**Kick-off: slim round robot vacuum cleaner**

Our customer is a brand that sells online to people in flats with hard floors and thin rugs. They want the floor kept clean while they are out, and they won't read a manual. We plan 100,000 a year. The packed product must leave the factory for 35 US dollars or less.

What it must do:
- Pass under furniture that stands 90 mm off the floor, and measure at most 350 mm across in any direction, not counting anything that sweeps.
- Weigh no more than 2.5 kg.
- Clean for 80 minutes on a charge, with a mean draw of 11 W, at 0.2 m/s or faster.
- Pick up sand and rice, with at least 1,200 Pa of suction at a blocked inlet, and hold half a litre of dust (0.1 kg).
- Sweep right along skirting boards.
- Cross door bars 8 mm high, stay off stairs and leave no marks on furniture.
- Bear 50 N from a hand or foot anywhere on top.
- Last 800 running hours among hair and grit, at 5 to 40 °C.

It charges from the brand's own lead: 5 V, 1 A, with a 5.5 x 2.1 mm plug. IEC 60335-2-2 applies, and IEC 62133-2 for the cells.

It travels by parcel post, so the boxed product must survive a 0.8 m drop. Most returns in this class are for wound-up hair, clogged filters and tired batteries. A customer must be able to deal with all three at home, with one screwdriver at most.

We have a moulding shop with its own tool room, presses, a small machine shop, an electronics line and assembly. Regular suppliers cover castings, sheet metal, turned and formed parts, rubber, foam, springs, printing and finishing.

**Design reasoning**

## What 90 mm and 80 minutes fix

Eighty minutes at 11 W takes 14.7 Wh. Two 18650 cells in series give 7.4 V × 2.6 Ah = 19.2 Wh; with 2 Ah cells it would be 14.8 Wh, and nothing left for ageing. A third cell would buy more reserve, but the cost aim keeps it at two.

I take 2.0 kg as the mass, so 19.6 N. By estimate each drive wheel carries 7.3 N and a front caster 5 N. With 50 N on the nose's edge, the robot tips onto the caster, which then sees at most 19.6 + 50 = 70 N.

## Choices that height, energy and cost settle

| Question | Taken | Alternative | Why it loses |
|---|---|---|---|
| Finding the way | Bumper, infrared eyes, wandering path | Laser turret, about 20 mm tall | The lid lies at 80 mm, so 100 mm in all; also too dear |
| Picking up | Two side brushes and a suction slot | Driven roller, about 5 W more | 19.2 Wh / 16 W = 72 minutes, even with a fresh pack; it also winds up hair |
| Emptying | Bin lifts out under a lid | Drawer at the tail | The fan would have to move forward, where battery and board lie |
| Wheel reduction | Spur gears, 60 : 1 | Worm, about 50% efficient | 2.5 mN m × 60 × 0.5 = 0.075 N m; 0.1 is needed |

From nose to tail come caster, battery with the main board above it, suction mouth, bin and fan. The wheels stand beside the bin, 232 mm apart.

## Wheels that push, and stay down

If rug drag is 0.3 of the weight, each wheel needs 19.6 × 0.3 / 2 × 0.0325 m = 0.096 N m. The 1.2 W motor gives 2.5 mN m at 4,500 rpm. Through 60 : 1 at about 75% that is 0.11 N m at 75 rpm, or 0.255 m/s on a 65 mm tyre.

At the 0.3 N m peak, the last mesh carries 0.3 / 0.018 = 17 N. On a 4.5 mm face of module 0.8 that is about 15 MPa, easy for acetal. The axle runs in two sintered bronze bushes.

Motor, gears and wheel form an arm that swings down 23° about the motor's axis, so the wheel drops 22 mm. A spring pulls 6.8 N on a 32 mm horn, which is 3.9 N at the wheel, or about 4.5 N with the wheel's own weight. The arm stays on its upper stop until drive torque reaches (7.3 − 4.5) × 55.8 mm = 0.156 N m. A microswitch reports a dropped wheel.

## An 8 mm door bar

An 18 mm caster roller climbs such a bar badly. Two skids ahead of it slope at 27° and run down to 3 mm above the floor, so only 3 mm is left for the roller. With friction of 0.3 they need 5 N × tan 43° = 4.7 N, and the roller's last 3 mm need 5 N × 6.7 / 6 = 5.6 N; the wheels push 2 × 0.1 / 0.0325 = 6.2 N at rated torque.

A drive wheel then needs 7.3 N × 21.3 mm = 0.156 N m. The motor's peak covers it, but that is just where the arm starts to leave its stop, and the tyre needs grip of 21.3 / 24.5 = 0.87. Ramps lift the mouth, whose edge is at 7 mm.

## Air from floor to tail

A 60 mm impeller at 16,000 rpm has a tip speed of 50 m/s; ½ρu² is 1,500 Pa. It needs about 4 mN m, or 6.7 W at the shaft, from an 8.5 W brushless motor on ball bearings. The expected 3.6 l/s through a 56 × 9 mm throat moves at 7 m/s. A rubber lip closes the mouth's rear and ends, so air enters from the front.

Dust stays in the bin, behind a silicone flap. Air goes on through mesh and pleated filter to the fan and out at the tail. Slots of 4.5 mm guard the fan when the bin is out. Three rubber grommets carry the fan.

## Edges, furniture and stairs

The brushes are 150 mm across and pass the bumper's rubbing strip by 4 mm at each side. Each 0.7 W motor gives about 1 mN m; through 40 : 1 at 70% that is 29 mN m against the 25 rated.

The bumper moves 3.5 mm against two springs: 1.5 N to start, 2.5 N at the end. Two light gates tell left from right. A soft EPDM strip stands 2.2 mm proud.

Three floor detectors look down. The nose one sits 34 mm ahead of the caster's axle, which leaves 34 / 255 = 0.13 s to stop.

## Moulds pay at this volume

A 25,000-dollar tool adds 25 cents to each robot in its first year, so nearly every plastic shape is moulded.

| Pieces | Material | Process | What it asks of the shape |
|---|---|---|---|
| Chassis, top shell, bumper, lid, panel, covers, bin, wheel gear cases, fan casing | ABS | Injection moulding | Mostly 1.8 to 3 mm walls, 1° draft, 3.5° where mould halves shut on each other |
| Pinion, second gear, brush cases, caster fork | Acetal | Injection moulding | Bores and bearings formed in place |
| First, axle and brush gears, brush hub, roller | PA6 | Injection moulding | Sunk webs in the gears; PA6 teeth always mesh with acetal |
| Impeller | PA6-GF30 | Injection moulding | Blades drawn axially |
| Button, detector covers | PC | Injection moulding | Clear paths for light |
| Bumper window | PC sheet | Die cut, formed warm | One even curve |
| Rubbing strip, mouth lip | EPDM | Rubber moulding | Barbs or a clamped flange |
| Tyre | TPE | Moulded over the wheel | A bead on the rim |
| Axle, caster stem | Steel C10C | Cold heading | Upset collar or head |
| Bushes | Bronze | Sintering | Chamfer with a land |
| Springs | Stainless steel | Coiling | Hooks or closed ends |
| Seals, flap, mesh, felt | Foam, silicone, fabric, felt | Die cutting | Flat outlines |
| Button cap | Aluminium | Stamping | Plain disc |
| Boards | FR4 | Etched and soldered | Main, sensor and three detector boards |

Motors, battery pack, filter, switches, jack, bristle tufts, magnets, pins and screws are bought.

## Leads that can't be swapped with electrical harm

The main board has 14 sockets, and the top shell carries no lead. Leads share a kind of plug only where their pin-out is the same. The drop switches are wired normally closed, so a broken lead stops the drives. A step-up charger takes the 5 V from the jack to the pack.

## Building it, and opening it at home

Detectors, mouth, caster, wheel arms and brush drives go into the chassis from above or below. Fan, board, switch plate and bumper follow, and the leads are plugged while the body is open. The finished top goes on with six screws from below. Battery, door and brushes come last.

At home, the bin and filter lift out and the caster roller snaps out, all without tools. One screw frees each brush, and two open the battery door; the pack has its own plug.

## Check against the brief

- **90 mm furniture:** met, 83 mm high.
- **350 mm across:** met, 313 mm from strip to tail.
- **2.5 kg:** met by estimate, 2.0 kg; to be weighed.
- **80 minutes at 11 W:** to be tested. The fan alone takes 8.5 W; whether 2.5 W drives the rest must be measured. A fresh pack gives 105 minutes on paper; worn to 80%, it still gives 7.4 V × 2.6 Ah × 0.8 / 11 W = 84 minutes. Cells of 2 Ah would give 80.7 minutes when fresh, with nothing left for ageing. The 2.6 Ah cells cost more and take about 30% longer to charge.
- **0.2 m/s:** met at 7.4 V, 0.255 m/s at rated motor speed; to be tested on a nearly flat pack.
- **Suction, sand and rice:** to be tested. 1,200 Pa takes about 14,300 rpm, also on a nearly flat pack. Without a roller, rugs will come out less clean than hard floors; the brand must say if that will do.
- **Half a litre:** met on paper as gross room. The bin holds about 0.51 litre up to its cover; filter, inlet chimney and finger rooms take the rest. It can't be lower: 4 mm less would cost about 110 cm² × 0.4 cm = 0.04 litre and leave 0.47. What fits before dust blocks the flap is to be tested; below half a litre, the bin must grow.
- **Skirting boards:** to be tested. The bristles pass the strip by only 4 mm at the sides, so the robot has to keep close to the wall, or get longer bristles.
- **Door bars:** to be tested; the arm's stop has no margin, so the wheel springs must pull less, and the tyre's grip on an edge must be measured.
- **Stairs and furniture marks:** to be tested.
- **50 N on top:** to be tested. The caster pin sees about 230 MPa if the roller's hub stays stiff, and up to 35 N × 13 mm / 0.785 mm³ = 580 MPa if it gives; a hardened pin must be specified.
- **800 hours, 5 to 40 °C:** to be tested. The brushed motors are the doubt; they save money over brushless ones, but must give way to them unless the supplier shows 800 hours.
- **Charging lead:** met, 5.5 x 2.1 mm jack at 5 V, 1 A.
- **Both standards:** to be tested.
- **0.8 m boxed drop:** to be tested. Magnets hold the lid with only about 4 N, so the packing must press it shut.
- **Home service:** to be tested. Brush and door screws are all 2.2 mm, and standard heads of this size take a No. 0 driver; 2.9 mm screws in the door would ask for a No. 1 as well. One cross-head screwdriver is to be tested on both.
- **No manual:** to be tested on users. One button starts it, but the rocker on its side must be on.
- **100,000 a year:** the processes suit it; cycle times and machine hours are still to be worked out.
- **35 dollars:** not costed, which must be done before release. No turret, no roller, two cells, brushed motors and moulded bearings serve it.

design.py (build123d, millimetres) builds the pieces and their assembly, and ends with product, the parts list, where each made piece names the folder of its shop programs. Its other words: bodies: what moves as one, the first standing still; joins: how the copies of a body hold; joints: a tree, each at 0 in the pose drawn; stops: copies that meet at the end of a range; couples: gears, screws, belts and cables; followers: pushed along until they touch; rolls: how it runs on the floor; springs: their two ends; cables: drawn only; order: each copy with the way it comes from, and how far; show: about six seconds of the product at work; along: threaded on before the wire is fixed; limbs: a latch, tab or flap that bends as part of its piece; yearly: how many are made in a year; spec: the ratings, loads, sizes and flows of such a product; drives: what moves each axis; tools: tool points with their payload. Part 1 of 4:

FILE: design.py
"""Slim round robot vacuum cleaner, 306 x 83. The nose points to -y and the robot's left is +x."""
from functools import cache
from math import acos, asin, atan2, cos, degrees, hypot, pi, radians, sin, tan

from build123d import *


def polar(r, angle, x=0.0, y=0.0):
    return x + r * cos(radians(angle)), y + r * sin(radians(angle))


def pairs(*places):
    """Each place on the left and on the right."""
    return [(side * x, y) for x, y in places for side in SIDES]


def lean(height, draft=1.0):
    return height * tan(radians(draft))


SIDES, HANDS = (1, -1), ("left", "right")
NOSE, TAIL = -90, 90  # bearings round the body
HULL, SHELL, WALL, THIN = 3.0, 2.5, 2.0, 1.8  # walls of floor and sides, of the top, of covers and of small mouldings
DRAFT, RIB_DRAFT, SHUT_DRAFT = 1.0, 0.6, 3.5  # the last for the edges of openings where the halves of a mould shut on each other
CORNER, ROOT = 0.9, 0.6  # radii of inside corners between walls, and at the roots of ribs and bosses
HOLE, PILOT, BOSS = 3.2, 2.3, 6.5  # for 2.9 thread-forming screws
SMALL_HOLE, SMALL_PILOT, SMALL_BOSS = 2.4, 1.8, 4.8  # for 2.2 thread-forming screws

# Skin
HEIGHT, TOP_Z, SKIRT_Z, SHOULDER_Z, SHOULDER_ROUND = 83, 80, 17, 69, 12
SKIRT_R, CREST_R, CREST_W, SKIRT_END = 152.5, 144.5, 2.5, 7.5
DECK_Z, DECK_R = 75, 139
DECK_UNDER, TOP_UNDER = DECK_Z - SHELL, TOP_Z - SHELL
LID_R, SEAM_Y, SEAM_GAP = 130, -72, 1
RING_R, RING_Z = (130.6, 139.5), (79.2, 78.4)
RING_PEGS = [(*polar(133, a), a) for a in (end + side * 55 for end in (NOSE, TAIL) for side in SIDES)]
PEG_D, PEG_SLOT = 3.05, (4.5, 3.3)  # radial slots centre the ring however it shrinks
SCOOP_R, SCOOP_Y, SCOOP_WALL = 25, 113, 1.5
SCOOP_FLOOR, SCOOP_FRONT = TOP_UNDER - 5, LID_R - 6  # finger room under the lid's edge
BUTTON_Y, BUTTON_D, BUTTON_RING, BUTTON_TRAVEL = -105, 19, 22, 0.3
CAP_T, CAP_Z = 0.5, TOP_Z - 0.3
LAMP_AT = (7.5, BUTTON_Y)  # three LEDs on the main board light the ring round the cap
BUTTON_FLANGE, BUTTON_PAD = (DECK_Z + 0.8, TOP_UNDER - 0.5), (5, 1.5)  # the deck takes a hard push, the rubber pad the overtravel
BUMPER_R, BUMPER_Y, BUMPER_LIP_R, BUMPER_END, BUMPER_TRAVEL = 153, -5, 141, 3.2, 3.5
BUMPER_CREST_R = 143.7
WINDOW_Z, WINDOW_H, WINDOW_T, WINDOW_ARC = 47, 24, 1, 163
STRIP_Z, STRIP_H, STRIP_SUNK, STRIP_PROUD, STRIP_ARC = 27.5, 7, 0.8, 2.2, 169
BARB_ANGLES, BARB_SLOT = [NOSE + side * a for a in (11, 34, 57, 80) for side in SIDES], (8, 3)
GRILLE_Z, GRILLE_W, GRILLE_H, GRILLE_SUNK, GRILLE_T = 41.5, 162, 25, 1.5, 1.3
VENT_D, VENT_STEP, VENT_ROW, VENT_COLUMNS = 2.4, 3, 7.5, 21
SWITCH_ANGLE, SWITCH_Z, SWITCH_W, SWITCH_H, SWITCH_FLOOR = 158, 33.5, 33, 26, 146.5
ROCKER_X, ROCKER_CUTOUT, JACK_X, TERMINAL_Z = -6.5, (9, 13.5), 7, 13  # KCD11 rocker, 5.5 x 2.1 jack with M8 bush
PLATE_T, PLATE_EAR, PLATE_EAR_TOP = 1.6, (21.6, 2), 42  # the plate's ears stand in two grooves of the chassis

# Chassis
BASE_Z, BASE_R, RIM_R, RIM_Z, RIM_TOP = 10, 137, 148, 16, 19
FLOOR_Z = BASE_Z + HULL
SEAT_Z = 19  # top of the bosses that carry the wheel covers
POSTS, POST_Z = pairs((68, -75), (92, 56), (56, 123)), 46
POST_CORE_Z = POST_Z + 11
DATUM_POST, SLOTTED_POST = POSTS[2:4]  # a round seat and a slot locate the top shell; its other four bosses stand free in theirs
POST_FLOAT, POST_HOLE = 0.8, 3.6  # more room in the slot and the free seats; screw holes to ISO 273 coarse
FRONT_WALL_Z, BAFFLE_Y, GAP_NOTCHES = 58, -10, pairs((RIM_R + 2, 4.5))
BATTERY, BATTERY_Y, BATTERY_Z, BATTERY_ROOF = (70, 38, 20), -66, 14, 36  # two 18650 cells
BATTERY_WELL, DOOR, DOOR_SCREWS = (72, 40), (98, 47), pairs((43, BATTERY_Y))
DOOR_NOTCH = (8, 1.6, 0.5)  # takes a fingernail, and the scar of the door's gate
BATTERY_LEAD, LEAD_WINDOW, BATTERY_PAD, BATTERY_PADS = (12, BATTERY_Y + 9), (12, 7, 2), (8, 20, 3), pairs((30, BATTERY_Y))
PLUG_ROOM, PLUG_ROOM_X, PLUG_PAD, LINK, LINK_AT = (44, 27, 3), -3, (22, 12, 1), (20, 10.4, 7), (-5.5, BATTERY_Y - 7)  # the pack's plug comes out with it
SKID_X, SKID = 22, [(-143, 14.5), (-120, 3), (-107, 3), (-94, 11), (-134, 11.5)]  # lifts the caster onto a 10 mm step
MOUTH, MOUTH_Y, MOUTH_Z, MOUTH_WALL, MOUTH_EDGE_Z = (56, 9), -19, 15, 3, 7
MOUTH_FLANGE, MOUTH_SCREWS, MOUTH_RAMPS = (114, 27), pairs((52, MOUTH_Y)), (9, 23)
LIP_T, LIP_FLANGE, LIP_Z, LIP_WING = 1.4, 4, 0.5, (44, -10)
LIP_X, LIP_Y = (size / 2 + MOUTH_WALL + 1.1 for size in MOUTH)
FENCE_X, FENCE_POSTS, FENCE_TOP = 79.2, (-32.5, 2, 36), 66  # keeps the leads out of the bin well's way
CHAMBER_X, CHAMBER_Y, CHAMBER_Z, LEAD_NOTCH_X = 86, 65, 30, 82  # exhaust chamber: its walls meet at that height
DETECTOR, DETECTOR_R, DETECTOR_Z, DETECTOR_LEDGE = (22, 12), 138.5, 16, 8
DETECTOR_ANGLES = [NOSE + a for a in (0, 66, -66)]
DETECTOR_BOARD, DETECTOR_PCB, DETECTOR_PANE = (19.6, 9.6), 1, 1.1
HOLDER, HOLDER_Y, DIVIDER_T, TOE_IN, LENS_D, LENS_LEG = (17, 5.4), -0.8, 1.6, 13, 3, 1.15  # the two beams cross on the floor
LENS_X = lean(DETECTOR_Z + DETECTOR_LEDGE, TOE_IN)

# Gearing as (module, teeth of the pinion, teeth of the wheel)
FIRST, SECOND, WHEEL_STAGE, BRUSH_STAGE = (0.5, 12, 48), (0.6, 12, 48), (0.8, 12, 45), (0.8, 12, 30)
SHIFT, BACKLASH, PRESSURE_ANGLE = 0.35, 0.08, 20
FIRST_X = FIRST[0] * sum(FIRST[1:]) / 2
SECOND_X = FIRST_X + SECOND[0] * sum(SECOND[1:]) / 2
AXLE_X = SECOND_X + WHEEL_STAGE[0] * sum(WHEEL_STAGE[1:]) / 2
SPINDLE_X = SECOND_X + BRUSH_STAGE[0] * sum(BRUSH_STAGE[1:]) / 2
CASE_H, CASE_TOP, CASE_PILOT_Z = 17, 19, 11  # heights in a gear case count from the motor's face
PINION_Z, FIRST_Z, SECOND_Z, LAST_Z = (2.6, 7.4), (3, 6, 11), (7, 10.5, 16.4), (11.5, 16)
CLUSTER_SUNK, LAST_SUNK = 0.7, 1.2  # the webs lie that far under the rims
PIN_D, PIN_LENGTH, PIN_Z, END_PLAY = 2, 16, (-0.4, 2.1), 0.2
PIN_SEAT, ROLLER_PIN_SEAT = PIN_D - 0.03, PIN_D - 0.05  # seats in ABS and in acetal; gear pins are also captive between case and lid
MOTOR_D, MOTOR_BOSS, MOTOR_SHAFT, CAN_THREAD = 24.4, 6.4, 2, 2.5  # a can takes 2 mm of screw
WHEEL_MOTOR_LENGTH, WHEEL_MOTOR_HOLES = 31, [(0, 8.5), (0, -8.5)]  # 370 can, two M3
BRUSH_MOTOR_LENGTH, BRUSH_MOTOR_HOLES = 18.5, [(0, 8), (0, -8)]  # 310 can, two M2
BRUSH_MOTOR_TAGS, ENCODER_SOCKET = pairs((8, 0)), 9.8

# Wheel modules
WHEEL_D, WHEEL_W, WHEEL_X, RIM_D, KNOBS = 65, 16, 116, 57, 24
AXLE_Y, AXLE_Z, CASE_X, DROP = 2, WHEEL_D / 2, 86, 23
PIVOT_Y = AXLE_Y - AXLE_X
WHEEL_CASE, WHEEL_CASE_SCREWS = [(0, 16), (AXLE_X, 22)], [(20, 16.4), (20, -16.4), (AXLE_X + 22, 0)]
COLLAR_D, TRUNNION_D, SADDLE_X = 28.4, 9, (79.5, 112)
AXLE_D, AXLE_START, AXLE_STEPS, AXLE_FLATS = 6, 5.5, (5.7, 11.3, 18, 26.5), (7, 5)
BUSH_D, BUSH_LENGTH, BUSH_Z = 9, 5, (6, 17)
HORN_T, HORN_EYE, EYE_T, EYE_HOLE = 3, (2.8, 32), 2.5, 2.4
HOOD_X, HOOD_Y, HOOD_ROOF = (81.6, 109.8), (-73, 30.3), 57.5
HOOD_BEARINGS = (COLLAR_D + 0.3, TRUNNION_D + 0.3)
FENDER, FENDER_TOP = (24, 77.6), 68.2
HOOD_EARS = [(99, -77.5), (88, 34.8), (WHEEL_X, 43.3)]
SPRING_X, ANCHOR_Y, ANCHOR_Z = CASE_X + CASE_H - EYE_T / 2, 7, 63
DROP_SWITCH, DROP_SWITCH_AT, DROP_SWITCH_HOLES = (12.8, 6.5, 5.8), (91.5, PIVOT_Y + 19), pairs((3.25, 1.6))
LEVER_PIVOT, LEVER_LENGTH, LEVER_FREE = (-5.4, -3.3), 13, 20  # D2F-01L3: it trips 8.5 +- 1.2 from its holes, and the horn stops at 6.6
DROP_TERMINALS = {"COM": -5, "NO": 0, "NC": 5}  # the common terminal lies at the lever's hinge
# 0.24 N/mm over 24 mm and 1 N of initial tension give 4.5 N at a wheel that carries 7.3 N: the arm stays on its stop up to 1.5 x the rated torque.
WHEEL_SPRING = {"wire": 0.6, "outer": 5.5, "active_coils": 40, "free_length": 33}

# Side brushes
BRUSH_AT, BRUSH_SKEW, BRUSH_CASE_Z, BRUSH_R, BRUSH_Z = (84, -95), 22, 42, 75, 13.5  # the tips pass the rubbing strip by 4 mm at the side
DISH_R, DISH_Z = (10, 21), 20  # the hubs lie in dishes, above the underside, where no step meets them
BRUSH_MOTOR_AT = polar(-SPINDLE_X, BRUSH_SKEW, *BRUSH_AT)
BRUSH_CASE = [(0, 13.2), (SECOND_X, 17.6), (SPINDLE_X, 16)]
BRUSH_CASE_SCREWS, BRUSH_EARS = [(21, 15.2), (21, -15.2), (SPINDLE_X + 16, 0)], [(14, 21.5), (14, -21.5)]
EAR_T, HUB_R, HUB_TOP, HUB_HEXAGON = 2, 10.5, 18.4, 4.9
SPINDLE_D, SPINDLE_FLATS, SPINDLE_BOSS = 6, 5, 9.6
GATE_POCKET = (2, 0.8)  # in the floor of the spindle's bearing, for the scar of the gate on the journal's end
TUFT_D, TUFT_SOCKET, TUFT_FOOT, TUFT_NECK, TUFT_FERRULE = 3, 3.06, (4.6, 15.8), 7.3, 8
RAKE, BRISTLE_D, BRISTLE_FAN = 28, 0.75, 3.5  # free, the tips would stand 18 mm under the floor
FELT_D, FELT_BORE, FELT_T = 14, 5.5, 1

# Caster
CASTER_Y, CASTER_TRAIL, CASTER_WELL_D, CASTER_ROOF, CASTER_BOSS_Z = -111.5, 7, 37, 28.2, 40.5
ROLLER_D, ROLLER_W, STEM_D, FORK_Z, FORK_RIM_Z, THRUST_R = 18, 16, 4, 21.5, 13, 3  # stem and thrust collar are greased
PIN_REST, PIN_REST_X = (6, 3.4), 15.1  # solid seats over the ends of the roller's pin

# Bumper mount and sensors
RETAINER_Z, RETAINER_TOP, GUIDE_POSTS, GUIDE_D = 26, 29, pairs((108, -83.5)), 5.8
GUIDE_TOP = RETAINER_TOP + 0.3
GATE_FLAT = 0.5  # a flat on the retainer's nose keeps the scar of its gate off the bumper
BUMPER_SPRING_X, BUMPER_SPRING_Y, BUMPER_SPRING_Z = 24, (-142.5, -128.5), 23
SPRING_STOP_Y, HOLD_DOWN_Y = BUMPER_SPRING_Y[0] - 0.6, -130.5  # a spring lies shut in its pocket until the bumper takes it up
BUMPER_SPRING = {"wire": 0.35, "outer": 5, "active_coils": 9, "free_length": 19}
GATES = pairs((94, -97))  # gates, eyes and their board ride on the bumper, and count from its centre
GATE, GATE_GAP, GATE_LEGS = (13, 6, 10.6), 5, [(-5, 1.27), (-5, -1.27), (5, -1.27), (5, 1.27)]  # ITR9608-F
EYE_ANGLES = [NOSE + a for a in (0, 35, -35, 70, -70)]
EYE_R, EYE_SPREAD, EYE_PORT = 143, 4.2, (5.4, 7.2)
SENSOR_R, SENSOR_ARC, SENSOR_Z, PCB = (136, 146.5), 150, 44.5, 1.6
SENSOR_SCREWS, SENSOR_SEAT = [polar(142.5, NOSE + a) for a in (18, -18, 60, -60)], SENSOR_Z - 1.8
BOARD, BOARD_Y, BOARD_Z, TONGUE = (98, 52), -68, 44, (44, -114)
BOARD_SCREWS, BOARD_RESTS = pairs((28, -52), (28, -81)), pairs((12, -104))
TACT_H = 5
STEM_FOOT = BOARD_Z + PCB + TACT_H + BUTTON_PAD[1]

# Sockets of the main board as (x, y, turn, ways, pitch): JST XH at 2.5, PH at 2, ZH at 1.5; only leads with the same pin-out share a kind
SOCKETS = {"battery": (BATTERY_LEAD[0], -46.5, 0, 3, 2.5), "rocker": (-3, -46.5, 0, 2, 2.5), "jack": (-14, -46, 0, 5, 2), "fan": (35, -46, 0, 4, 2),
           "eyes": (-15, -90, 0, 10, 2), "nose detector": (14, -110, 180, 3, 2)}
for side, hand in zip(SIDES, HANDS):
    SOCKETS |= {f"{hand} drop switch": (side * 45, -48, 90, 2, 1.5), f"{hand} wheel": (side * 45, -61, side * 90, 6, 2),
                f"{hand} detector": (side * 45, -85, -side * 90, 3, 2), f"{hand} brush": (side * 34, -90, 0, 2, 2)}
# Plugs by pitch as (series, width beyond the end pins, depth, offset from the pins, height of the socket, mated height)
PLUG_SERIES = {1.5: ("ZH", 1.5, 2, -0.45, 4.3, 5.6), 2: ("PH", 2.4, 3, -0.55, 5.7, 8), 2.5: ("XH", 3.4, 4.25, -0.52, 7.1, 8)}
EYE_PADS_Y, DETECTOR_PADS = -129, [(x, 3) for x in (-2, 0, 2)]

# Lid
HINGE_X, HINGE_Y, HINGE_Z, HINGE_W, HINGE_PIN, NECK_R, LID_OPEN = 27, -84.5, 74.5, 20, 3.4, (14.6, 18.4), 100
PANEL_RIB_Y, PANEL_BOSS_Z = SEAM_Y - 6, 72
PANEL_SCREWS = pairs((9.5, PANEL_RIB_Y), (45.5, PANEL_RIB_Y), (62, -102))  # one on each side of a hinge arm
MAGNET_Y, MAGNET_D, MAGNET_H, MAGNET_SUNK = 112, 6, 3, 0.6  # about 4 N across the gap

# Bin and air path
BIN, BIN_Y, BIN_Z, BIN_ROUND = (145, 102, 47.8), 16, 19, 8
BAY_W, WELL_OPENING, BIN_PLAY, FRONT_PLAY = 148, 76, 0.8, 0.15  # the well's front wall holds the bin against the duct's gasket
CHIMNEY_H, FLAP, FLAP_PEGS = 24, (60, 16.5), [(x, MOUTH_Y - BIN_Y - 7.6) for x in (-20, 0, 20)]
OUTLET, OUTLET_Z, GUARD_SLOTS, GUARD_BAR = (56, 11), 52.5, 10, 1.2  # slots of 4.5 keep a child's finger from the impeller
FILTER, FILTER_Y, MESH_T, FRAME_T = (100, 10, 46), 37.4, 0.5, 2.5
FILTER_REAR = FILTER_Y + FILTER[1] / 2
FILTER_FRONT, FILTER_LEAN = FILTER_REAR - FILTER[1] - MESH_T - FRAME_T, lean(FILTER[2], RIB_DRAFT)  # it leans with the draft of its seat
# All seals are of soft open-cell polyurethane foam, 6 kPa at 40%, squeezed by a quarter to a third.
GASKET_WEB, GASKET_T, GASKET_GAP, FILTER_GASKET_T, FILTER_GAP = 4, 3, 2, 4, 2.9
DUCT_WEB, DUCT_GAP = 3, 2.2
FLAP_T, FLAP_PEG, KEEPER, PULL_TAB = 0.5, 2.4, (48, 5, 1.5), (22, 1.7, 9)
MESH_SLIT = (PULL_TAB[0] + 0.6, PULL_TAB[1] + 0.1, 0.3)
COVER_Z, COVER_LIP = BIN_Z + BIN[2] + GASKET_GAP, 8
CATCH_W, CATCH_Y, CATCH_Z, CATCH_RAMP, BARB, TAB = 14, -18, 13, 4, 1, (1.5, 22, 26)
HOOK_W, HOOK_X, HOOK_Z, HOOK_RAMP, HOOK_TAB, HOOK_SWING = 8, 41, 4, 1.5, (1.5, 14, 6), 20  # the cover hooks on at the rear and swings shut
GRIP, KEY_H = (6, 28, 30), 14  # finger room behind each catch; two ribs of the chassis rise into it, so the bin seats one way only
HANDLE_X, HANDLE_Z, HANDLE_REACH, HANDLE_W = 58, 4.1, 32, 7
FAN_Y, FAN_Z, SCROLL_H = 111, 30, 13
SCROLL_R, SCROLL_STEP, CUTWATER_X, SCROLL_REACH = 40, 2.3, 19, 28  # the channel grows from 2 at the cutwater to 10
FAN_EARS, FAN_EYE, FAN_MOTOR_HOLES = [(41, -28), (-39, -27), (-37, 22)], 24, pairs((8, 0))
IMPELLER_D, IMPELLER_Z, BLADES, FAN_SOCKET, FAN_THREAD = 60, 4.8, 9, (17, -10.5), 4
DUCT_Y, DUCT_TOP = BIN_Y + BIN[1] / 2 - lean(BIN_Z + BIN[2] - OUTLET_Z) + DUCT_GAP - FAN_Y, 30
WELL_OPENING_TOP = FAN_Z + DUCT_TOP + 3.7
GROMMET, GROMMET_Z = (6, 9, 12), SCROLL_H - 4
SLEEVE_TOP = FAN_Z + GROMMET_Z + 5.4


# ---------------------------------------------------------------- sketches and features

def oblong(w, d, r=0):
    with BuildSketch() as s:
        RectangleRounded(w, d, r) if r else Rectangle(w, d)
    return s.sketch


def disc(d):
    with BuildSketch() as s:
        Circle(d / 2)
    return s.sketch


def slot(length, width, turn=0):
    with BuildSketch() as s:
        SlotOverall(length, width, rotation=turn)
    return s.sketch


def hexagon(flats):
    with BuildSketch() as s:
        RegularPolygon(flats / 2, 6, major_radius=False)
    return s.sketch


def outline(*corners):
    """A polygon; a third number rounds that corner."""
    with BuildSketch() as s:
        Polygon(*(c[:2] for c in corners), align=None)
        for x, y, r in (c for c in corners if len(c) > 2):
            fillet(s.vertices().sort_by_distance((x, y, 0))[0], r)
    return s.sketch


def strand(width, *corners, r=4):
    """A band along a line with rounded corners."""
    with BuildSketch() as s:
        with BuildLine():
            FilletPolyline(*corners, radius=r)
            offset(amount=width / 2, side=Side.BOTH)
        make_face()
    return s.sketch


def section(*corners, start=0):
    """A half section (radius, height) to revolve about z from the bearing start."""
    return Rot(0, 0, start) * (Plane.XZ * outline(*corners))


def lozenge(circles, grow=0.0):
    """The taut outline round circles (x, radius) that lie along x."""
    circles = [(x, r + grow) for x, r in circles]
    turns = [180, *(90 + degrees(asin((b[1] - a[1]) / (b[0] - a[0]))) for a, b in zip(circles, circles[1:])), 0]
    with BuildSketch() as s:
        with BuildLine():
            arcs = [CenterArc((x, 0), r, a, b - a) for (x, r), a, b in zip(circles, turns, turns[1:])]
            for a, b in zip(arcs, arcs[1:]):
                Line(a @ 1, b @ 0)
            mirror(about=Plane.XZ)
        make_face()
    return s.sketch


def gear(stage, wheel=False):
    """Involute teeth of a stage's pinion (a tooth toward +x) or wheel (a gap toward -x)."""
    module, teeth, shift = stage[0], stage[2 if wheel else 1], -SHIFT if wheel else SHIFT
    pitch, alpha, step = module * teeth / 2, radians(PRESSURE_ANGLE), 360 / teeth
    base, tip, root = pitch * cos(alpha), pitch + module * (1 + shift), pitch - module * (1.25 - shift)
    foot = max(base, root)

    def flank(r, middle, side):
        roll = acos(base / max(r, base))
        half = (pi / 2 + 2 * shift * tan(alpha) - BACKLASH) / teeth + tan(alpha) - alpha - tan(roll) + roll
        return polar(r, middle + side * degrees(half))

    edges = []
    for middle in ((180 + step / 2) * wheel + k * step for k in range(teeth)):
        for side in SIDES:
            edges.append(Edge.make_three_point_arc(*(flank(r, middle, side) for r in (foot, (foot + tip) / 2, tip))))
            if root < foot:
                edges.append(Edge.make_line(flank(root, middle, side), flank(foot, middle, side)))
        edges.append(Edge.make_line(flank(tip, middle, -1), flank(tip, middle, 1)))
        edges.append(Edge.make_line(flank(root, middle, 1), flank(root, middle + step, -1)))
    return Face(Wire(edges))


def drafted(sketch, z0, z1, at=((0, 0),), draft=DRAFT):
    """The sketch extruded from z0 to z1, up or down, narrowing on its way; one at each place (x, y) or (x, y, turn)."""
    face = sketch.face()
    face, way = face if face.normal_at().Z > 0 else -face, (0, 0, abs(z1 - z0))
    solid = Solid.extrude_taper(face, way, draft) if draft else Solid.extrude(face, way)
    solid = solid if (z1 > z0) == (solid.center().Z > 0) else solid.mirror(Plane.XY)
    return [Location((x, y, z0), (0, 0, sum(turn))) * solid for x, y, *turn in at]


def stand(sketch, z0, z1, at=((0, 0),), draft=DRAFT):
    add(drafted(sketch, z0, z1, at, draft))


def sink(sketch, z0, z1, at=((0, 0),), draft=DRAFT):
    add(drafted(sketch, z0, z1, at, draft), mode=Mode.SUBTRACT)


def bore(d, z0, z1, at=((0, 0),), lead=0.0, draft=0.0):
    """Holes from z0 to z1, with a lead-in chamfer at z0."""
    way, r = 1 if z1 > z0 else -1, d / 2
    mouth = [(r + lead, z0), (r, z0 + way * lead)] if lead else [(r, z0)]
    tool = Solid.revolve(section((0, z0), *mouth, (r - lean(abs(z1 - z0), draft), z1), (0, z1)).face(), 360, Axis.Z)
    add([Pos(x, y) * tool for x, y in at], mode=Mode.SUBTRACT)


def inside_corners(shape):
    """The sharp inside edges of a shape."""
    sides, found = {}, []
    for face in shape.faces():
        for edge in face.edges():
            sides.setdefault(edge, []).append(face)
    for edge, faces in sides.items():
        first, second = (face.normal_at(edge @ 0.5) for face in (faces[0], faces[-1]))
        if first.get_angle(second) > 30 and first.cross(second).dot(edge % 0.5) < 0:
            found.append(edge)
    return ShapeList(found)


def level(edges, z):
    """The edges that lie at that height."""
    return ShapeList(edge for edge in edges if all(abs((edge @ t).Z - z) < 1e-4 for t in (0, 0.5, 1)))


def eased(solid, z, r):
    """The solid with its edges at that height rounded: as a pocket, it leaves a round inside corner."""
    return solid.fillet(r, level(solid.edges(), z))


def rooted(solid, z, r):
    """A wall, rib or boss with a fillet round its foot, which stands at that height."""
    box = solid.bounding_box()
    ground = brick(box.min.X - 5, box.max.X + 5, box.min.Y - 5, box.max.Y + 5, z, z + (10 if box.center().Z < z else -10))
    both = solid.fuse(ground).solid()
    return both.fillet(r, level(inside_corners(both), z)).cut(ground).solid()


def rib(sketch, z0, z1, at=((0, 0),), draft=DRAFT, root=ROOT):
    """Stands the sketch on a face at z0, with a fillet at its root."""
    solid = rooted(drafted(sketch, z0, z1, draft=draft)[0], z0, root)
    add([Location((x, y, 0), (0, 0, sum(turn))) * solid for x, y, *turn in at])


def rod(d, start, end):
    way = Vector(end) - Vector(start)
    return Solid.make_cylinder(d / 2, way.length, Plane(start, z_dir=way))


def brick(x0, x1, y0, y1, z0, z1):
    return Solid.make_box(abs(x1 - x0), abs(y1 - y0), abs(z1 - z0), Plane((min(x0, x1), min(y0, y1), min(z0, z1))))


def facing(angle, z=0.0):
    """An upright plane through the middle that looks outward along a bearing, y up."""
    return Plane((0, 0, z), x_dir=(*polar(1, angle + 90), 0), z_dir=(*polar(1, angle), 0))


def band(r0, r1, z, height, arc):
    """A round-ended band between two radii, centred on the nose."""
    with BuildPart() as p:
        extrude(Plane.YZ * Pos(-BUMPER_R * cos(radians(arc / 2)) - 100, z) * slot(200 + height, height), r1 + 5, both=True)
        revolve(section((r0, 0), (r1, 0), (r1, HEIGHT), (r0, HEIGHT), start=TAIL), Axis.Z, mode=Mode.INTERSECT)
    return p.part


def round_body(r, angles):
    """Places at a radius, each turned to lie along the rim."""
    return [(*polar(r, a), a + 90) for a in angles]


def plan(frame, places):
    """Where places in a piece's frame lie in the product's plan."""
    return [tuple((frame * Pos(x, y)).position)[:2] for x, y in places]


# Frames of the four gear trains: x runs from motor to output, z along the motor's shaft.
WHEEL_DRIVES = [Location(Plane((side * CASE_X, PIVOT_Y, AXLE_Z), x_dir=(0, 1, 0), z_dir=(side, 0, 0))) for side in SIDES]
BRUSH_DRIVES = [Location(Plane((side * BRUSH_MOTOR_AT[0], BRUSH_MOTOR_AT[1], BRUSH_CASE_Z), x_dir=(*polar(1, 90 - side * (90 - BRUSH_SKEW)), 0), z_dir=(0, 0, -1))) for side in SIDES]
DRIVES = WHEEL_DRIVES + BRUSH_DRIVES
FAN, BIN_AT = Pos(0, FAN_Y, FAN_Z), Pos(0, BIN_Y, BIN_Z)
HOOD_SEATS, BRUSH_SEATS = pairs(*HOOD_EARS), [at for drive in BRUSH_DRIVES for at in plan(drive, BRUSH_EARS)]
FAN_POSTS = plan(FAN, FAN_EARS)


# ---------------------------------------------------------------- body

def dish(inset=0.0):
    """The chassis' outside, or a surface that far inside it, carried on upward."""
    with BuildPart() as p:
        revolve(section((0, BASE_Z + inset), (BASE_R - 0.25 * inset, BASE_Z + inset, 8 - inset), (RIM_R - inset, RIM_Z + 0.6 * inset), (RIM_R - inset, HEIGHT), (0, HEIGHT), start=TAIL), Axis.Z)
    return p.part


def gap_notches():
    """Cuts in the chassis' rim under the gaps behind the bumper."""
    return drafted(oblong(20, 14), RIM_TOP + 1, BASE_Z, GAP_NOTCHES, SHUT_DRAFT)


def brush_dishes(grow=0.0):
    """The hollows in the underside that take the brush hubs, or a surface that far inside the body."""
    cone = section((0, BASE_Z), (DISH_R[1] + 1.5 * grow, BASE_Z), (DISH_R[0] + 0.4 * grow, DISH_Z + grow), (0, DISH_Z + grow))
    return [Pos(x, y) * Solid.revolve(cone.face(), 360, Axis.Z) for x, y in pairs(BRUSH_AT)]


def chamber_walls(z0, z1):
    """The sides of the exhaust chamber, from the bin well to the skirt."""
    wall = outline((-12, -1.2), (1.2, -1.2), (1.2, 62), (-1.2, 62), (-1.2, 1.2, 2 * CORNER), (-12, 1.2))
    left = drafted(wall, z0, z1, [(CHAMBER_X, CHAMBER_Y)], RIB_DRAFT)[0]
    return [left, left.mirror(Plane.YZ)]


def lip_band(width):
    """The lip's line round the mouth: behind it, along both ends, and out in two wings."""
    half = [LIP_WING, (LIP_X, -3.5), (LIP_X, LIP_Y)]
    return strand(width, *half, *((-x, y) for x, y in reversed(half)), r=6)


def make_chassis():
    caster, battery, detectors = [(0, CASTER_Y)], [(0, BATTERY_Y)], round_body(DETECTOR_R, DETECTOR_ANGLES)
    channel_y, switch = BUMPER_SPRING_Y[1], round_body(SWITCH_FLOOR, [SWITCH_ANGLE])
    with BuildPart() as p:
        add(dish())
        add([dish(HULL), brick(-160, 160, -160, 160, RIM_TOP, HEIGHT)], mode=Mode.SUBTRACT)
        revolve(section((RIM_R - 1, SKIRT_Z), (SKIRT_R - HULL - 0.3, SKIRT_Z), (SKIRT_R - HULL - 0.3, RIM_TOP), (RIM_R - 1, RIM_TOP), start=5), Axis.Z, 170)  # pilots the top shell
        # Wells for battery and caster, with the main board's posts on their roofs
        stand(oblong(DOOR[0] + 2 * WALL, DOOR[1] + 2 * WALL, 6), FLOOR_Z, BATTERY_Z + WALL, battery)
        rib(oblong(BATTERY_WELL[0] + 2 * SHELL, BATTERY_WELL[1] + 2 * SHELL, 5), BATTERY_Z + WALL, BATTERY_ROOF + SHELL, battery, root=CORNER)
        stand(disc(SMALL_BOSS + 0.4), BATTERY_Z + WALL, BATTERY_Z + 10.5, DOOR_SCREWS)
        rib(disc(CASTER_WELL_D + 2 * WALL), FLOOR_Z, CASTER_ROOF + WALL, caster, root=CORNER)
        stand(oblong(WALL, 6), FLOOR_Z, CASTER_ROOF + WALL, [(0, CASTER_Y + CASTER_WELL_D / 2 + 3.5)], RIB_DRAFT)  # webs to its neighbours
        stand(oblong(18, 5), FLOOR_Z, DETECTOR_Z + 6, [(0, CASTER_Y - CASTER_WELL_D / 2)])
        stand(disc(STEM_D + 4.6), CASTER_ROOF + WALL, CASTER_BOSS_Z, caster)
        stand(disc(SMALL_BOSS + 0.4), BATTERY_ROOF + SHELL, BOARD_Z, BOARD_SCREWS)
        stand(disc(4), CASTER_ROOF + WALL, BOARD_Z, BOARD_RESTS)
        # Posts for the top shell, the fan, the bumper and the drives
        rib(disc(11.4), FLOOR_Z, POST_Z + 1.5, POSTS, root=CORNER)
        rib(disc(10), FLOOR_Z, FAN_Z + GROMMET_Z, FAN_POSTS, root=CORNER)
        stand(disc(GROMMET[0] + 0.1), FAN_Z + GROMMET_Z, SLEEVE_TOP, FAN_POSTS, RIB_DRAFT)  # the screws clamp these sleeves, not the rubber
        stand(disc(8.6), BASE_Z + 1, RETAINER_Z - 0.2, GUIDE_POSTS)
        stand(disc(GUIDE_D), RETAINER_Z - 0.2, GUIDE_TOP, GUIDE_POSTS, RIB_DRAFT)
        stand(disc(BOSS), BASE_Z + 1, SEAT_Z, HOOD_SEATS)
        stand(disc(SMALL_BOSS + 0.8), BASE_Z + 1, BRUSH_CASE_Z - CASE_H, BRUSH_SEATS)
        add(brush_dishes(WALL))
        stand(disc(SMALL_BOSS + 0.4), FLOOR_Z, MOUTH_Z, MOUTH_SCREWS)
        stand(oblong(DETECTOR[0] + 3.4, DETECTOR[1] + 3.4, 3), BASE_Z + 1, DETECTOR_Z + 6, detectors)
        # Saddles of the wheel arms, feet of the bin and floor ribs
        rib(oblong(2.8, COLLAR_D + 7), FLOOR_Z, AXLE_Z - 2, pairs((SADDLE_X[0], PIVOT_Y)), RIB_DRAFT)
        rib(oblong(3, TRUNNION_D + 6), FLOOR_Z, AXLE_Z - 1, pairs((SADDLE_X[1], PIVOT_Y)), RIB_DRAFT)
        stand(oblong(THIN, BIN[1] - 18), FLOOR_Z, BIN_Z, pairs((BAY_W / 2 - 8, BIN_Y)))
        stand(oblong(BAY_W - 16, THIN), FLOOR_Z, BIN_Z - 1, [(0, BIN_Y + y) for y in (-8, 4, 16, 28, 40)])
        stand(oblong(2.2, 41), BASE_Z + 1, RIM_TOP + 2, round_body(RIM_R - 22.5, [TAIL + side * a for a in (30, 39, 48) for side in SIDES]))
        rib(oblong(2.4, 82), FLOOR_Z, AXLE_Z + 4, pairs((FENCE_X, BIN_Y + 1)), RIB_DRAFT, CORNER)  # sides of the bin bay
        stand(oblong(2.6, 8), FLOOR_Z, FENCE_TOP, pairs(*((FENCE_X, y) for y in FENCE_POSTS)), RIB_DRAFT)
        rib(oblong(2.4, 14), FLOOR_Z, BIN_Z + KEY_H, pairs((BIN[0] / 2 - GRIP[0] / 2, BIN_Y + CATCH_Y)))  # keys of the bin
        # Lower half of the exhaust chamber, with a notch for the fan's lead
        within = drafted(disc(2 * (SKIRT_R - HULL - 0.2)), BASE_Z, CHAMBER_Z)[0]
        add([(rooted(wall, FLOOR_Z, CORNER) & within).cut(bin_well(WALL + 0.3)) for wall in chamber_walls(FLOOR_Z, CHAMBER_Z - 0.2)])
        add(rooted(drafted(oblong(WELL_OPENING + 10, 2.6), FLOOR_Z, FAN_Z + SCROLL_H - 1, [(0, BIN_Y + BIN[1] / 2 + 1.6)])[0], FLOOR_Z, CORNER) & well_opening(0.3))
        sink(oblong(2, 6), CHAMBER_Z, CHAMBER_Z - 5.6, [(LEAD_NOTCH_X, CHAMBER_Y)])
        # Grooved posts that take the push on rocker and jack
        x, groove = PLATE_EAR[0], PLATE_T + PLATE_EAR[1] / 2
        post = outline((x - 4.4, -0.2), (x + 2.6, -0.2), (x + 2.6, 13), (x + 0.2, 13), (x + 0.2, 6.2), (x - 4.4, 6.2))
        stand(post, BASE_Z + 1, PLATE_EAR_TOP, switch, RIB_DRAFT)
        stand(post.mirror(Plane.YZ), BASE_Z + 1, PLATE_EAR_TOP, switch, RIB_DRAFT)
        sink(Pos(0, groove) * oblong(2 * x + 0.7, PLATE_EAR[1] + 0.6), PLATE_EAR_TOP, SWITCH_Z - SWITCH_H / 2, switch, RIB_DRAFT)
        # Pockets of the bumper springs, slit at the front for the retainer's blades
        front, rear = SPRING_STOP_Y + 0.1, channel_y - 0.1
        half = [(1.7, front), (1.7, front - 1.6), (4.6, front - 1.6), (4.6, rear + WALL)]
        inner = [(2.7, front), (2.7, rear), (-2.7, rear), (-2.7, front)]
        stand(outline(*half, *((-x, y) for x, y in reversed(half)), *reversed(inner)), BASE_Z + 1, RETAINER_Z - 0.3, pairs((BUMPER_SPRING_X, 0)), RIB_DRAFT)
        stand(oblong(1.6, 10), BASE_Z + 1, BUMPER_SPRING_Z - 2.55, pairs((BUMPER_SPRING_X, channel_y - 4.6)), RIB_DRAFT)
        add(dish().fuse(brick(-160, 160, -160, 160, SKIRT_Z, HEIGHT)), mode=Mode.INTERSECT)
        for x in (SKID_X, -SKID_X):
            blade = drafted(oblong(2.8, 70), RIM_Z, 0, [(x, CASTER_Y - 10)])[0]
            add(Solid.extrude((Plane.YZ.offset(x - 2) * outline(*SKID)).face(), (4, 0, 0)) & blade)
        edge = MOUTH_Y - MOUTH[1] / 2 - MOUTH_WALL - 0.3
        ramp = outline((edge, MOUTH_EDGE_Z), (edge, FLOOR_Z - 1), (edge - 13, FLOOR_Z - 1), (edge - 13, BASE_Z), (edge - 2, MOUTH_EDGE_Z))
        for x in MOUTH_RAMPS:  # lift the mouth over a step
            for side in SIDES:
                extrude(Plane.YZ.offset(side * x) * ramp, THIN / 2, both=True)
        # Pockets from below
        add(brush_dishes(), mode=Mode.SUBTRACT)
        sink(oblong(*DOOR, 4), BASE_Z, BATTERY_Z, battery)
        sink(oblong(*DOOR_NOTCH), BASE_Z, BASE_Z + WALL, [(0, BATTERY_Y + DOOR[1] / 2)])
        add(eased(drafted(oblong(*BATTERY_WELL, 2.5), BATTERY_Z, BATTERY_ROOF, battery)[0], BATTERY_ROOF, CORNER), mode=Mode.SUBTRACT)
        sink(disc(CASTER_WELL_D), BASE_Z, CASTER_ROOF, caster)
        sink(disc(7.6), BASE_Z, POST_Z - SHELL, POSTS)
        sink(disc(6), BASE_Z, SLEEVE_TOP - 10.5, FAN_POSTS)
        sink(disc(4.8), BASE_Z, RETAINER_Z - 8, GUIDE_POSTS)
        bore(SMALL_PILOT, BATTERY_Z, BATTERY_Z + 8.8, DOOR_SCREWS, 0.3)
        bore(STEM_D + 0.08, CASTER_ROOF, CASTER_BOSS_Z, caster, 0.3)
        # Openings in the floor
        sink(oblong(WHEEL_W + 3.6, WHEEL_D + 6), FLOOR_Z, BASE_Z, pairs((WHEEL_X, AXLE_Y - 3)), 0)
        sink(oblong(23.6, 80), FLOOR_Z, BASE_Z, pairs((CASE_X + 9.8, PIVOT_Y + 42)), 0)
        sink(oblong(2 * LIP_X, 2 * LIP_Y - 0.9, 6), FLOOR_Z, BASE_Z, [(0, MOUTH_Y + 0.45)], 0)
        sink(lip_band(LIP_T + 0.2), FLOOR_Z, BASE_Z, [(0, MOUTH_Y)], 0)
        sink(oblong(*PLUG_ROOM), BATTERY_ROOF + SHELL, BATTERY_ROOF, [(PLUG_ROOM_X, BATTERY_Y)], 0)
        sink(oblong(DETECTOR[0] + 0.1, DETECTOR[1] + 0.1, 1.5), DETECTOR_Z + 6, DETECTOR_Z, detectors, RIB_DRAFT)
        sink(oblong(DETECTOR[0] - 3, DETECTOR[1] - 3, 1), BASE_Z, DETECTOR_Z, detectors)
        add(gap_notches(), mode=Mode.SUBTRACT)
        bore(SPINDLE_BOSS + 0.3, DISH_Z + WALL, DISH_Z, pairs(BRUSH_AT), 0.5)
        # Seats and screw holes from above
        for side in SIDES:
            add([rod(d + 0.3, (side * (x - 2), PIVOT_Y, AXLE_Z), (side * (x + 2), PIVOT_Y, AXLE_Z)) for x, d in zip(SADDLE_X, (COLLAR_D, TRUNNION_D))], mode=Mode.SUBTRACT)
        bore(BOSS, POST_Z + 1.5, POST_Z, [DATUM_POST], 0.5)
        sink(slot(BOSS + POST_FLOAT, BOSS), POST_Z + 1.5, POST_Z, [SLOTTED_POST], 0)
        sink(slot(BOSS + POST_FLOAT + 1, BOSS + 1), POST_Z + 1.5, POST_Z + 0.9, [SLOTTED_POST], 45)  # lead-in
        bore(BOSS + POST_FLOAT, POST_Z + 1.5, POST_Z, [at for at in POSTS if at not in (DATUM_POST, SLOTTED_POST)], 0.4)
        bore(POST_HOLE, POST_Z, POST_Z - SHELL, POSTS)
        bore(PILOT, SLEEVE_TOP, SLEEVE_TOP - 8.7, FAN_POSTS, 0.4)
        bore(PILOT, GUIDE_TOP, GUIDE_TOP - 8.7, GUIDE_POSTS, 0.4)
        bore(PILOT, SEAT_Z, SEAT_Z - 7, HOOD_SEATS, 0.4)
        bore(SMALL_PILOT, BRUSH_CASE_Z - CASE_H, BRUSH_CASE_Z - CASE_H - 8, BRUSH_SEATS, 0.3, RIB_DRAFT)
        bore(SMALL_PILOT, BOARD_Z, BOARD_Z - 6.5, BOARD_SCREWS, 0.3)
        bore(SMALL_PILOT, MOUTH_Z, BASE_Z, MOUTH_SCREWS, 0.3)
    return p.part


def skirt_cone(inset):
    """The skirt's surface, or one that far inside it, as a solid."""
    return Solid.make_cone(SKIRT_R - inset, SKIRT_R - inset - lean(TOP_Z - SKIRT_Z), TOP_Z - SKIRT_Z, Plane((0, 0, SKIRT_Z)))


def top_skin(inside=False):
    """The top shell's outside, or the room within: the rear skirt and the drum behind the bumper."""
    t, deck = HULL * inside, DECK_UNDER if inside else DECK_Z
    shoulder = (SKIRT_R - lean(SHOULDER_Z - SKIRT_Z) - t, SHOULDER_Z - 0.3 * t, SHOULDER_ROUND - t)
    crest = [(CREST_R - 0.5, TOP_Z - 3.7, 0.8), (CREST_R - 1.7, TOP_Z - 3.7, 0.8), (CREST_R - 2.8, deck)] if inside else [(CREST_R, TOP_Z, 0.8), (CREST_R - CREST_W, TOP_Z, 0.6), (RING_R[1] + 0.6, deck, 0.8)]
    with BuildPart() as p:
        revolve(section((0, SKIRT_Z), (SKIRT_R - t, SKIRT_Z), shoulder, *crest, (0, deck), start=NOSE), Axis.Z)
        add(drafted(oblong(400, 200), SKIRT_Z, HEIGHT, [(0, SKIRT_END + SHELL * inside + 100)], RIB_DRAFT), mode=Mode.INTERSECT)
        if inside:
            end = p.faces().sort_by(Axis.Y)[0]
            fillet([edge for edge in end.edges() if SKIRT_Z < (edge @ 0.5).Z and abs((edge @ 0.5).X) > DECK_R], 0.7)
        drum = drafted(disc(2 * (DECK_R - SHELL * inside + lean(DECK_Z - SKIRT_Z, RIB_DRAFT))), SKIRT_Z, deck, draft=RIB_DRAFT)[0]
        if inside:
            add(eased(drum, deck, SHELL / 2))
        else:
            both = drum.fuse(*drafted(oblong(400, 200), SKIRT_Z, deck, [(0, SKIRT_END + 100)], RIB_DRAFT)).solid()
            add(both.fillet(SHELL / 2, inside_corners(both)) & rod(2 * (DECK_R + HULL), (0, 0, 0), (0, 0, TOP_Z)))
    return p.part


def bin_well(grow=0.0):
    """The well that hangs from the deck and takes the bin."""
    side, shift = BIN_PLAY + lean(DECK_Z - BIN_Z - BIN[2]) + grow, (BIN_PLAY - FRONT_PLAY) / 2
    return drafted(oblong(BAY_W + 2 * side, BIN[1] + 2 * (side - shift), BIN_ROUND + side), DECK_Z, FLOOR_Z + 0.5, [(0, BIN_Y + shift)])[0]


def well_opening(less=0.0):
    """The opening in the well's rear wall, which takes the fan duct above and a wall of the chassis below."""
    head, foot = (WELL_OPENING / 2 - less + lean(WELL_OPENING_TOP - z, SHUT_DRAFT) for z in (WELL_OPENING_TOP, FLOOR_Z))
    face = facing(TAIL).offset(BIN_Y + BIN[1] / 2 - 6) * outline((-foot, FLOOR_Z), (foot, FLOOR_Z), (head, WELL_OPENING_TOP), (-head, WELL_OPENING_TOP))
    return Solid.extrude(face.face(), (0, 12, 0))

def drum_opening():
    """The drum ends above the sensor board."""
    return drafted(oblong(400, 200), SKIRT_Z, FRONT_WALL_Z, [(0, BAFFLE_Y - 100)], SHUT_DRAFT)[0]


def hook_channels(grow=0.0):
    """Room in the well's rear wall for the hooks of the bin's cover."""
    return drafted(oblong(HOOK_TAB[1] + 1.6 + 2 * grow, 4 + 2 * grow), DECK_Z, COVER_Z - HOOK_TAB[2] - 1 - grow, pairs((HOOK_X, BIN_Y + BIN[1] / 2 + 0.6)))


def scoop(grow=0.0):
    """The finger scoop: a round hollow that runs in under the lid's edge."""
    cone = drafted(disc(2 * (SCOOP_R + grow)), TOP_Z, SCOOP_FLOOR - grow, [(0, SCOOP_Y)], 15)[0]
    return cone & drafted(oblong(100, 60), TOP_Z, SCOOP_FLOOR - grow, [(0, SCOOP_FRONT - grow + 30)])[0]


def grille_band(less=0.0):
    """The grille's round-ended outline, carried out through the tail."""
    return Solid.extrude((facing(TAIL, GRILLE_Z).offset(110) * slot(GRILLE_W - 2 * less, GRILLE_H - 2 * less)).face(), (0, 70, 0))


def switch_outline(grow, foot):
    top, low, half = SWITCH_H / 2 + grow, foot - SWITCH_Z, SWITCH_W / 2 + grow
    wide = half + lean(top - low, RIB_DRAFT)
    return outline((-wide, low), (wide, low), (half, top, 2.4 + grow), (-half, top, 2.4 + grow))


def switch_opening():
    # The skirt's opening runs down to its edge, so that the core can form it
    frame = facing(SWITCH_ANGLE, SWITCH_Z).offset(SWITCH_FLOOR)
    return Solid.extrude((frame * switch_outline(0.15, SKIRT_Z - 1)).face(), frame.z_dir * 12)


def make_top_shell():
    hinges, button, magnet, walls = pairs((HINGE_X, HINGE_Y)), [(0, BUTTON_Y)], [(0, MAGNET_Y)], chamber_walls(TOP_Z, CHAMBER_Z)
    with BuildPart() as p:
        add(top_skin())
        add(top_skin(inside=True).cut(*walls), mode=Mode.SUBTRACT)
        add([rooted(wall, DECK_UNDER, CORNER) & rod(2 * RING_R[1], (0, 0, 0), (0, 0, TOP_Z)) for wall in walls])
        add(drum_opening(), mode=Mode.SUBTRACT)
        tee = [(4, -1.3), (4, 1.3), (1.2, 1.3, CORNER), (1.2, 6)]
        rib(outline(*tee, *((-x, *rest) for x, *rest in reversed(tee))), DECK_UNDER, GUIDE_TOP, pairs((BUMPER_SPRING_X, HOLD_DOWN_Y)), RIB_DRAFT)  # hold the bumper's nose down
        stand(oblong(2, 6), DECK_UNDER, SENSOR_Z + PCB + 4, [(x, y + BUMPER_Y + 5) for x, y in GATES], RIB_DRAFT)  # flags for the light gates
        # Bin well, open toward the fan duct
        add([rooted(bin_well(WALL), DECK_UNDER, WALL / 2), *hook_channels(WALL)])
        add([bin_well(), *hook_channels()], mode=Mode.SUBTRACT)
        add(well_opening(), mode=Mode.SUBTRACT)
        # Bosses and pads under the deck
        rib(disc(BOSS + 0.4), DECK_UNDER, POST_Z, POSTS, RIB_DRAFT)
        rib(disc(9.4), DECK_UNDER, PANEL_BOSS_Z - WALL, PANEL_SCREWS)
        rib(disc(9.4), DECK_UNDER, DECK_UNDER - 6, button)
        stand(disc(MAGNET_D + 3.6), DECK_UNDER, DECK_Z - MAGNET_SUNK - MAGNET_H - 1.5, magnet)
        stand(oblong(HINGE_W + 10, 8, 1), DECK_UNDER, DECK_UNDER - 1.6, hinges)
        rib(oblong(1.6, 44), DECK_UNDER, DECK_UNDER - 5, pairs((20, 95), (58, 95), (53, -65)))
        bore(PILOT + 0.1, POST_Z, POST_CORE_Z - WALL, POSTS, 0.4, RIB_DRAFT)
        sink(disc(3.8), DECK_Z, POST_CORE_Z, POSTS)
        # Seats in the deck
        bore(SMALL_BOSS + 0.5, DECK_Z, PANEL_BOSS_Z, PANEL_SCREWS, 0.4)
        bore(SMALL_HOLE, PANEL_BOSS_Z, PANEL_BOSS_Z - WALL, PANEL_SCREWS)
        sink(disc(5.8), DECK_Z, DECK_UNDER - 6, button, RIB_DRAFT)
        bore(MAGNET_D + 0.1, DECK_Z, DECK_Z - MAGNET_SUNK - MAGNET_H, magnet, 0.3)
        sink(oblong(4, 8, 1), DECK_Z, DECK_UNDER, [LAMP_AT])
        add(scoop(SCOOP_WALL + 0.15), mode=Mode.SUBTRACT)
        sink(slot(*PEG_SLOT), DECK_Z, DECK_UNDER, RING_PEGS)
        sink(slot(*(size + 0.6 for size in PEG_SLOT)), DECK_Z, DECK_Z - 0.4, RING_PEGS, 45)  # lead-in
        sink(oblong(HINGE_W + 0.6, NECK_R[1] + 4.6), DECK_Z, DECK_UNDER - 1.6, pairs((HINGE_X, HINGE_Y + NECK_R[1] / 2 - 1.1)))
        for x, y in hinges:
            extrude(Plane.YZ.offset(x) * Pos(y, HINGE_Z + 2) * slot(HINGE_PIN + 4.2, HINGE_PIN + 0.2, 90), HINGE_W / 2 + 3.3, both=True, mode=Mode.SUBTRACT)
        # Rebate and openings for the exhaust grille; opening for the switch plate
        add([grille_band().cut(skirt_cone(GRILLE_SUNK)), grille_band(2).cut(skirt_cone(HULL + 1), *(brick(x - 1.5, x + 1.5, 100, 170, 0, HEIGHT) for x in (-27.5, 27.5))), switch_opening()], mode=Mode.SUBTRACT)
    return p.part


def make_exhaust_grille():
    """Five staggered rows of holes."""
    holes = [(SKIRT_R * sin(radians(VENT_STEP * k / 2)), row * VENT_ROW / 2) for k in range(1 - VENT_COLUMNS, VENT_COLUMNS) for row in range(-2, 3) if (k + row) % 2 == 0]
    with BuildPart() as p:
        add(grille_band(0.15))
        add(skirt_cone(GRILLE_SUNK - GRILLE_T), mode=Mode.INTERSECT)
        add(skirt_cone(GRILLE_SUNK), mode=Mode.SUBTRACT)
        with BuildSketch(facing(TAIL, GRILLE_Z)):
            with Locations([(x, z) for x, z in holes if abs(x) < 75 or not z]):
                Circle(VENT_D / 2)
        extrude(amount=160, mode=Mode.SUBTRACT)
    return p.part


SWITCH_AT = Location(facing(SWITCH_ANGLE, SWITCH_Z).offset(SWITCH_FLOOR))


def rim_relief():
    """Where the switch plate clears the chassis' rim."""
    return drafted(oblong(40, 30), -PLATE_T, SKIRT_R - HULL - SWITCH_FLOOR, [(0, -SWITCH_H / 2 - 15)], SHUT_DRAFT)[0]


def make_switch_plate():
    """The recess that holds rocker and jack; z points outward from its floor."""
    (reach, thick), height = PLATE_EAR, PLATE_EAR_TOP - SWITCH_Z + SWITCH_H / 2
    with BuildPart() as p:
        stand(switch_outline(0, SKIRT_Z + 0.1), -PLATE_T, 7, draft=RIB_DRAFT)
        add(SWITCH_AT.inverse() * skirt_cone(0.1), mode=Mode.INTERSECT)
        add(rim_relief(), mode=Mode.SUBTRACT)
        stand(oblong(7.6, height, 1), -PLATE_T, -PLATE_T - thick, pairs((reach - 3.8, (height - SWITCH_H) / 2)), 0)  # ears
        sink(oblong(SWITCH_W - 2.4, SWITCH_H - 2.4, 1.8), 7, 0, draft=5)
        fillet(level(inside_corners(p.part), 0), PLATE_T / 2)
        sink(oblong(*ROCKER_CUTOUT), 0, -PLATE_T, [(ROCKER_X, 0)], 0)
        bore(8.2, 0, -PLATE_T, [(JACK_X, 0)])
    return p.part


def make_trim_ring():
    with BuildPart() as p:
        revolve(section((RING_R[0] - 0.1, DECK_Z), (RING_R[1], DECK_Z), (RING_R[1] - 0.04, RING_Z[1], 0.4), (sum(RING_R) / 2, RING_Z[0] - 0.7, 14), (RING_R[0], RING_Z[0], 0.4)), Axis.Z)
        add(scoop(SCOOP_WALL).cut(brick(-50, 50, 0, 160, DECK_Z, HEIGHT)))  # the scoop's cup dips through the deck
        add(scoop(), mode=Mode.SUBTRACT)
        revolve(section((RING_R[0] + 1.7, DECK_Z), (RING_R[0] + 1.9, DECK_Z + 1.3), (RING_R[1] - 2, DECK_Z + 0.8), (RING_R[1] - 1.9, DECK_Z), start=TAIL + 10), Axis.Z, 340, mode=Mode.SUBTRACT)  # cored to an even wall
        stand(disc(PEG_D), DECK_Z + 1.4, DECK_UNDER + 0.2, RING_PEGS)
    return p.part


def top_plate(way):
    """The lid's (1) or the front panel's (-1) share of the flat top."""
    with BuildPart() as p:
        stand(disc(2 * LID_R), TOP_UNDER, TOP_Z)
        add(brick(-140, 140, SEAM_Y + way * SEAM_GAP / 2, way * 140, 0, HEIGHT), mode=Mode.INTERSECT)
        chamfer(p.edges().group_by(Axis.Z)[-1], 0.45)
    return p.part


def edge_rib(arc, middle):
    """The rib under the top's edge, which stands on the deck."""
    revolve(section((LID_R - 4.8, TOP_UNDER), (LID_R - 3.2, TOP_UNDER), (LID_R - 3.3, DECK_Z), (LID_R - 4.7, DECK_Z), start=middle - arc / 2), Axis.Z, arc)


def make_lid():
    with BuildPart() as p:
        add(top_plate(1))
        for side in SIDES:  # open at the scoop
            edge_rib(104, TAIL + side * 64)
        stand(oblong(1.4, 130), TOP_UNDER, DECK_Z + 0.5, pairs((40, 22), (80, 12)), 0)
        stand(oblong(200, 1.4), TOP_UNDER, DECK_Z + 0.5, [(0, -48), (0, 74)], 0)
        stand(oblong(1.4, 12), TOP_UNDER, DECK_Z + 0.5, pairs(*((HINGE_X + side * (HINGE_W / 2 + 0.8), HINGE_Y + 23) for side in SIDES)), 0)  # locate the hinge arms
        stand(oblong(1.6, 8), TOP_UNDER, COVER_Z + THIN + 0.1, pairs((40, MOUTH_Y - 7)), RIB_DRAFT)  # keep the bin down on the mouth's gasket
        stand(disc(MAGNET_D + 3), TOP_UNDER, DECK_Z + 0.1, [(0, MAGNET_Y)])
        bore(MAGNET_D + 0.1, DECK_Z + 0.1, DECK_Z + 0.2 + MAGNET_H, [(0, MAGNET_Y)], 0.3)
    return p.part


def make_front_panel():
    button = [(0, BUTTON_Y)]
    with BuildPart() as p:
        add(top_plate(-1))
        edge_rib(104, NOSE)
        stand(oblong(19, 1.4), TOP_UNDER, DECK_Z, [(0, PANEL_RIB_Y)], 0)
        stand(oblong(50, 1.4), TOP_UNDER, DECK_Z, pairs((70.5, PANEL_RIB_Y)), 0)
        stand(disc(SMALL_BOSS + 0.3), TOP_UNDER, PANEL_BOSS_Z, PANEL_SCREWS)
        stand(oblong(2.4, 6), TOP_UNDER, HINGE_Z + HINGE_PIN / 2 + 0.1, pairs(*((HINGE_X + side * (HINGE_W / 2 + 1.7), HINGE_Y) for side in SIDES)), 0)  # keep the hinge pins down
        bore(SMALL_PILOT, PANEL_BOSS_Z, TOP_UNDER + 0.4, PANEL_SCREWS, 0.3)
        bore(BUTTON_RING, TOP_Z, TOP_UNDER, button, 0.3)
    return p.part


def make_hinge_arm():
    """A gooseneck round the hinge line: x points to the tail, y up. Its spoke meets the panel's edge when the lid is open."""
    (inner, outer), under, edge = NECK_R, TOP_UNDER - HINGE_Z, SEAM_Y - SEAM_GAP / 2 - HINGE_Y
    half = (outer - inner) / 2
    spoke = degrees(atan2(under, edge) - asin(half / hypot(under, edge))) - LID_OPEN
    r, root, slant = HINGE_PIN / 2, HINGE_W / 2, lean(HINGE_W / 2, RIB_DRAFT)
    with BuildPart() as p:
        neck = section((inner, 0), (inner + slant, -root), (outer - slant, -root), (outer, 0), (outer - slant, root), (inner + slant, root), start=spoke)
        revolve(neck, Axis.Z, degrees(asin((under - 0.4) / outer)) - spoke)
        for side in SIDES:
            stand(oblong(outer + half - 0.3, 2 * half, 1.5), 0, side * root, [(*polar((outer - half - 0.3) / 2, spoke), spoke)], RIB_DRAFT)
            stand(oblong(16, 2), 0, side * root, [(inner + 7, under - 1)], RIB_DRAFT)  # foot, welded to the lid
            revolve(section((0, side * root), (r, side * root), (r - 0.05, side * (root + 2.7)), (r - 0.35, side * (root + 3)), (0, side * (root + 3))), Axis.Z)  # pin
    return p.part


def make_button():
    """Translucent: it shows as a ring round its cap, and carries the light of the lamps."""
    r, (low, high) = BUTTON_RING / 2 - 0.3, BUTTON_FLANGE
    with BuildPart() as p:
        revolve(section((0, TOP_Z), (r, TOP_Z, 0.3), (r + 0.05, high), (r + 1.8, high), (r + 1.8, low), (r - 1.6, low), (r - 1.7, CAP_Z - 1.7), (0, CAP_Z - 1.7)), Axis.Z)
        bore(BUTTON_D + 0.15, TOP_Z, CAP_Z)
        stand(oblong(5.3, 1.7), CAP_Z - 1.7, STEM_FOOT, [(0, 0, 0), (0, 0, 90)], RIB_DRAFT)  # stem
    return p.part


def make_button_cap():
    with BuildPart() as p:
        stand(disc(BUTTON_D), 0, CAP_T, draft=0)
    return p.part


# ---------------------------------------------------------------- bumper, built round its own centre

BUMPER_AT = Pos(0, BUMPER_Y)


def bumper_inside(z):
    return BUMPER_R - HULL + 0.2 - lean(z - SKIRT_Z, RIB_DRAFT)


def bumper_lining():
    """The bumper's inside as (radius, height), from under the lip down to the skirt."""
    return (BUMPER_CREST_R - 1.3, HEIGHT - SHELL, SHELL / 2), (bumper_inside(SHOULDER_Z), SHOULDER_Z, SHOULDER_ROUND - HULL), (bumper_inside(SKIRT_Z), SKIRT_Z)


def bumper_reach():
    """All that lies ahead of the bumper's two ends."""
    return drafted(oblong(400, 200), SKIRT_Z, HEIGHT + 1, [(0, BUMPER_END - BUMPER_Y - 100)], RIB_DRAFT)[0]


def wall_port(angle, width, z, height, along=0.0):
    """An opening through the bumper's wall at a bearing, along the slide that forms it."""
    return drafted(oblong(width, 16), z - height / 2, z + height / 2, [(*polar(along, angle + 90, *polar(BUMPER_R - 2, angle)), 90 * (abs(angle - NOSE) > 45))], 0)[0]


def wall_ports():
    """Bearing and room of each opening: one for each diode and each phototransistor, and one for each barb of the strip."""
    eyes = [(a, wall_port(a, EYE_PORT[0], SENSOR_Z + PCB + 2, EYE_PORT[1], side * EYE_SPREAD)) for a in EYE_ANGLES for side in SIDES]
    return eyes + [(a, wall_port(a, BARB_SLOT[0], STRIP_Z, BARB_SLOT[1])) for a in BARB_ANGLES]
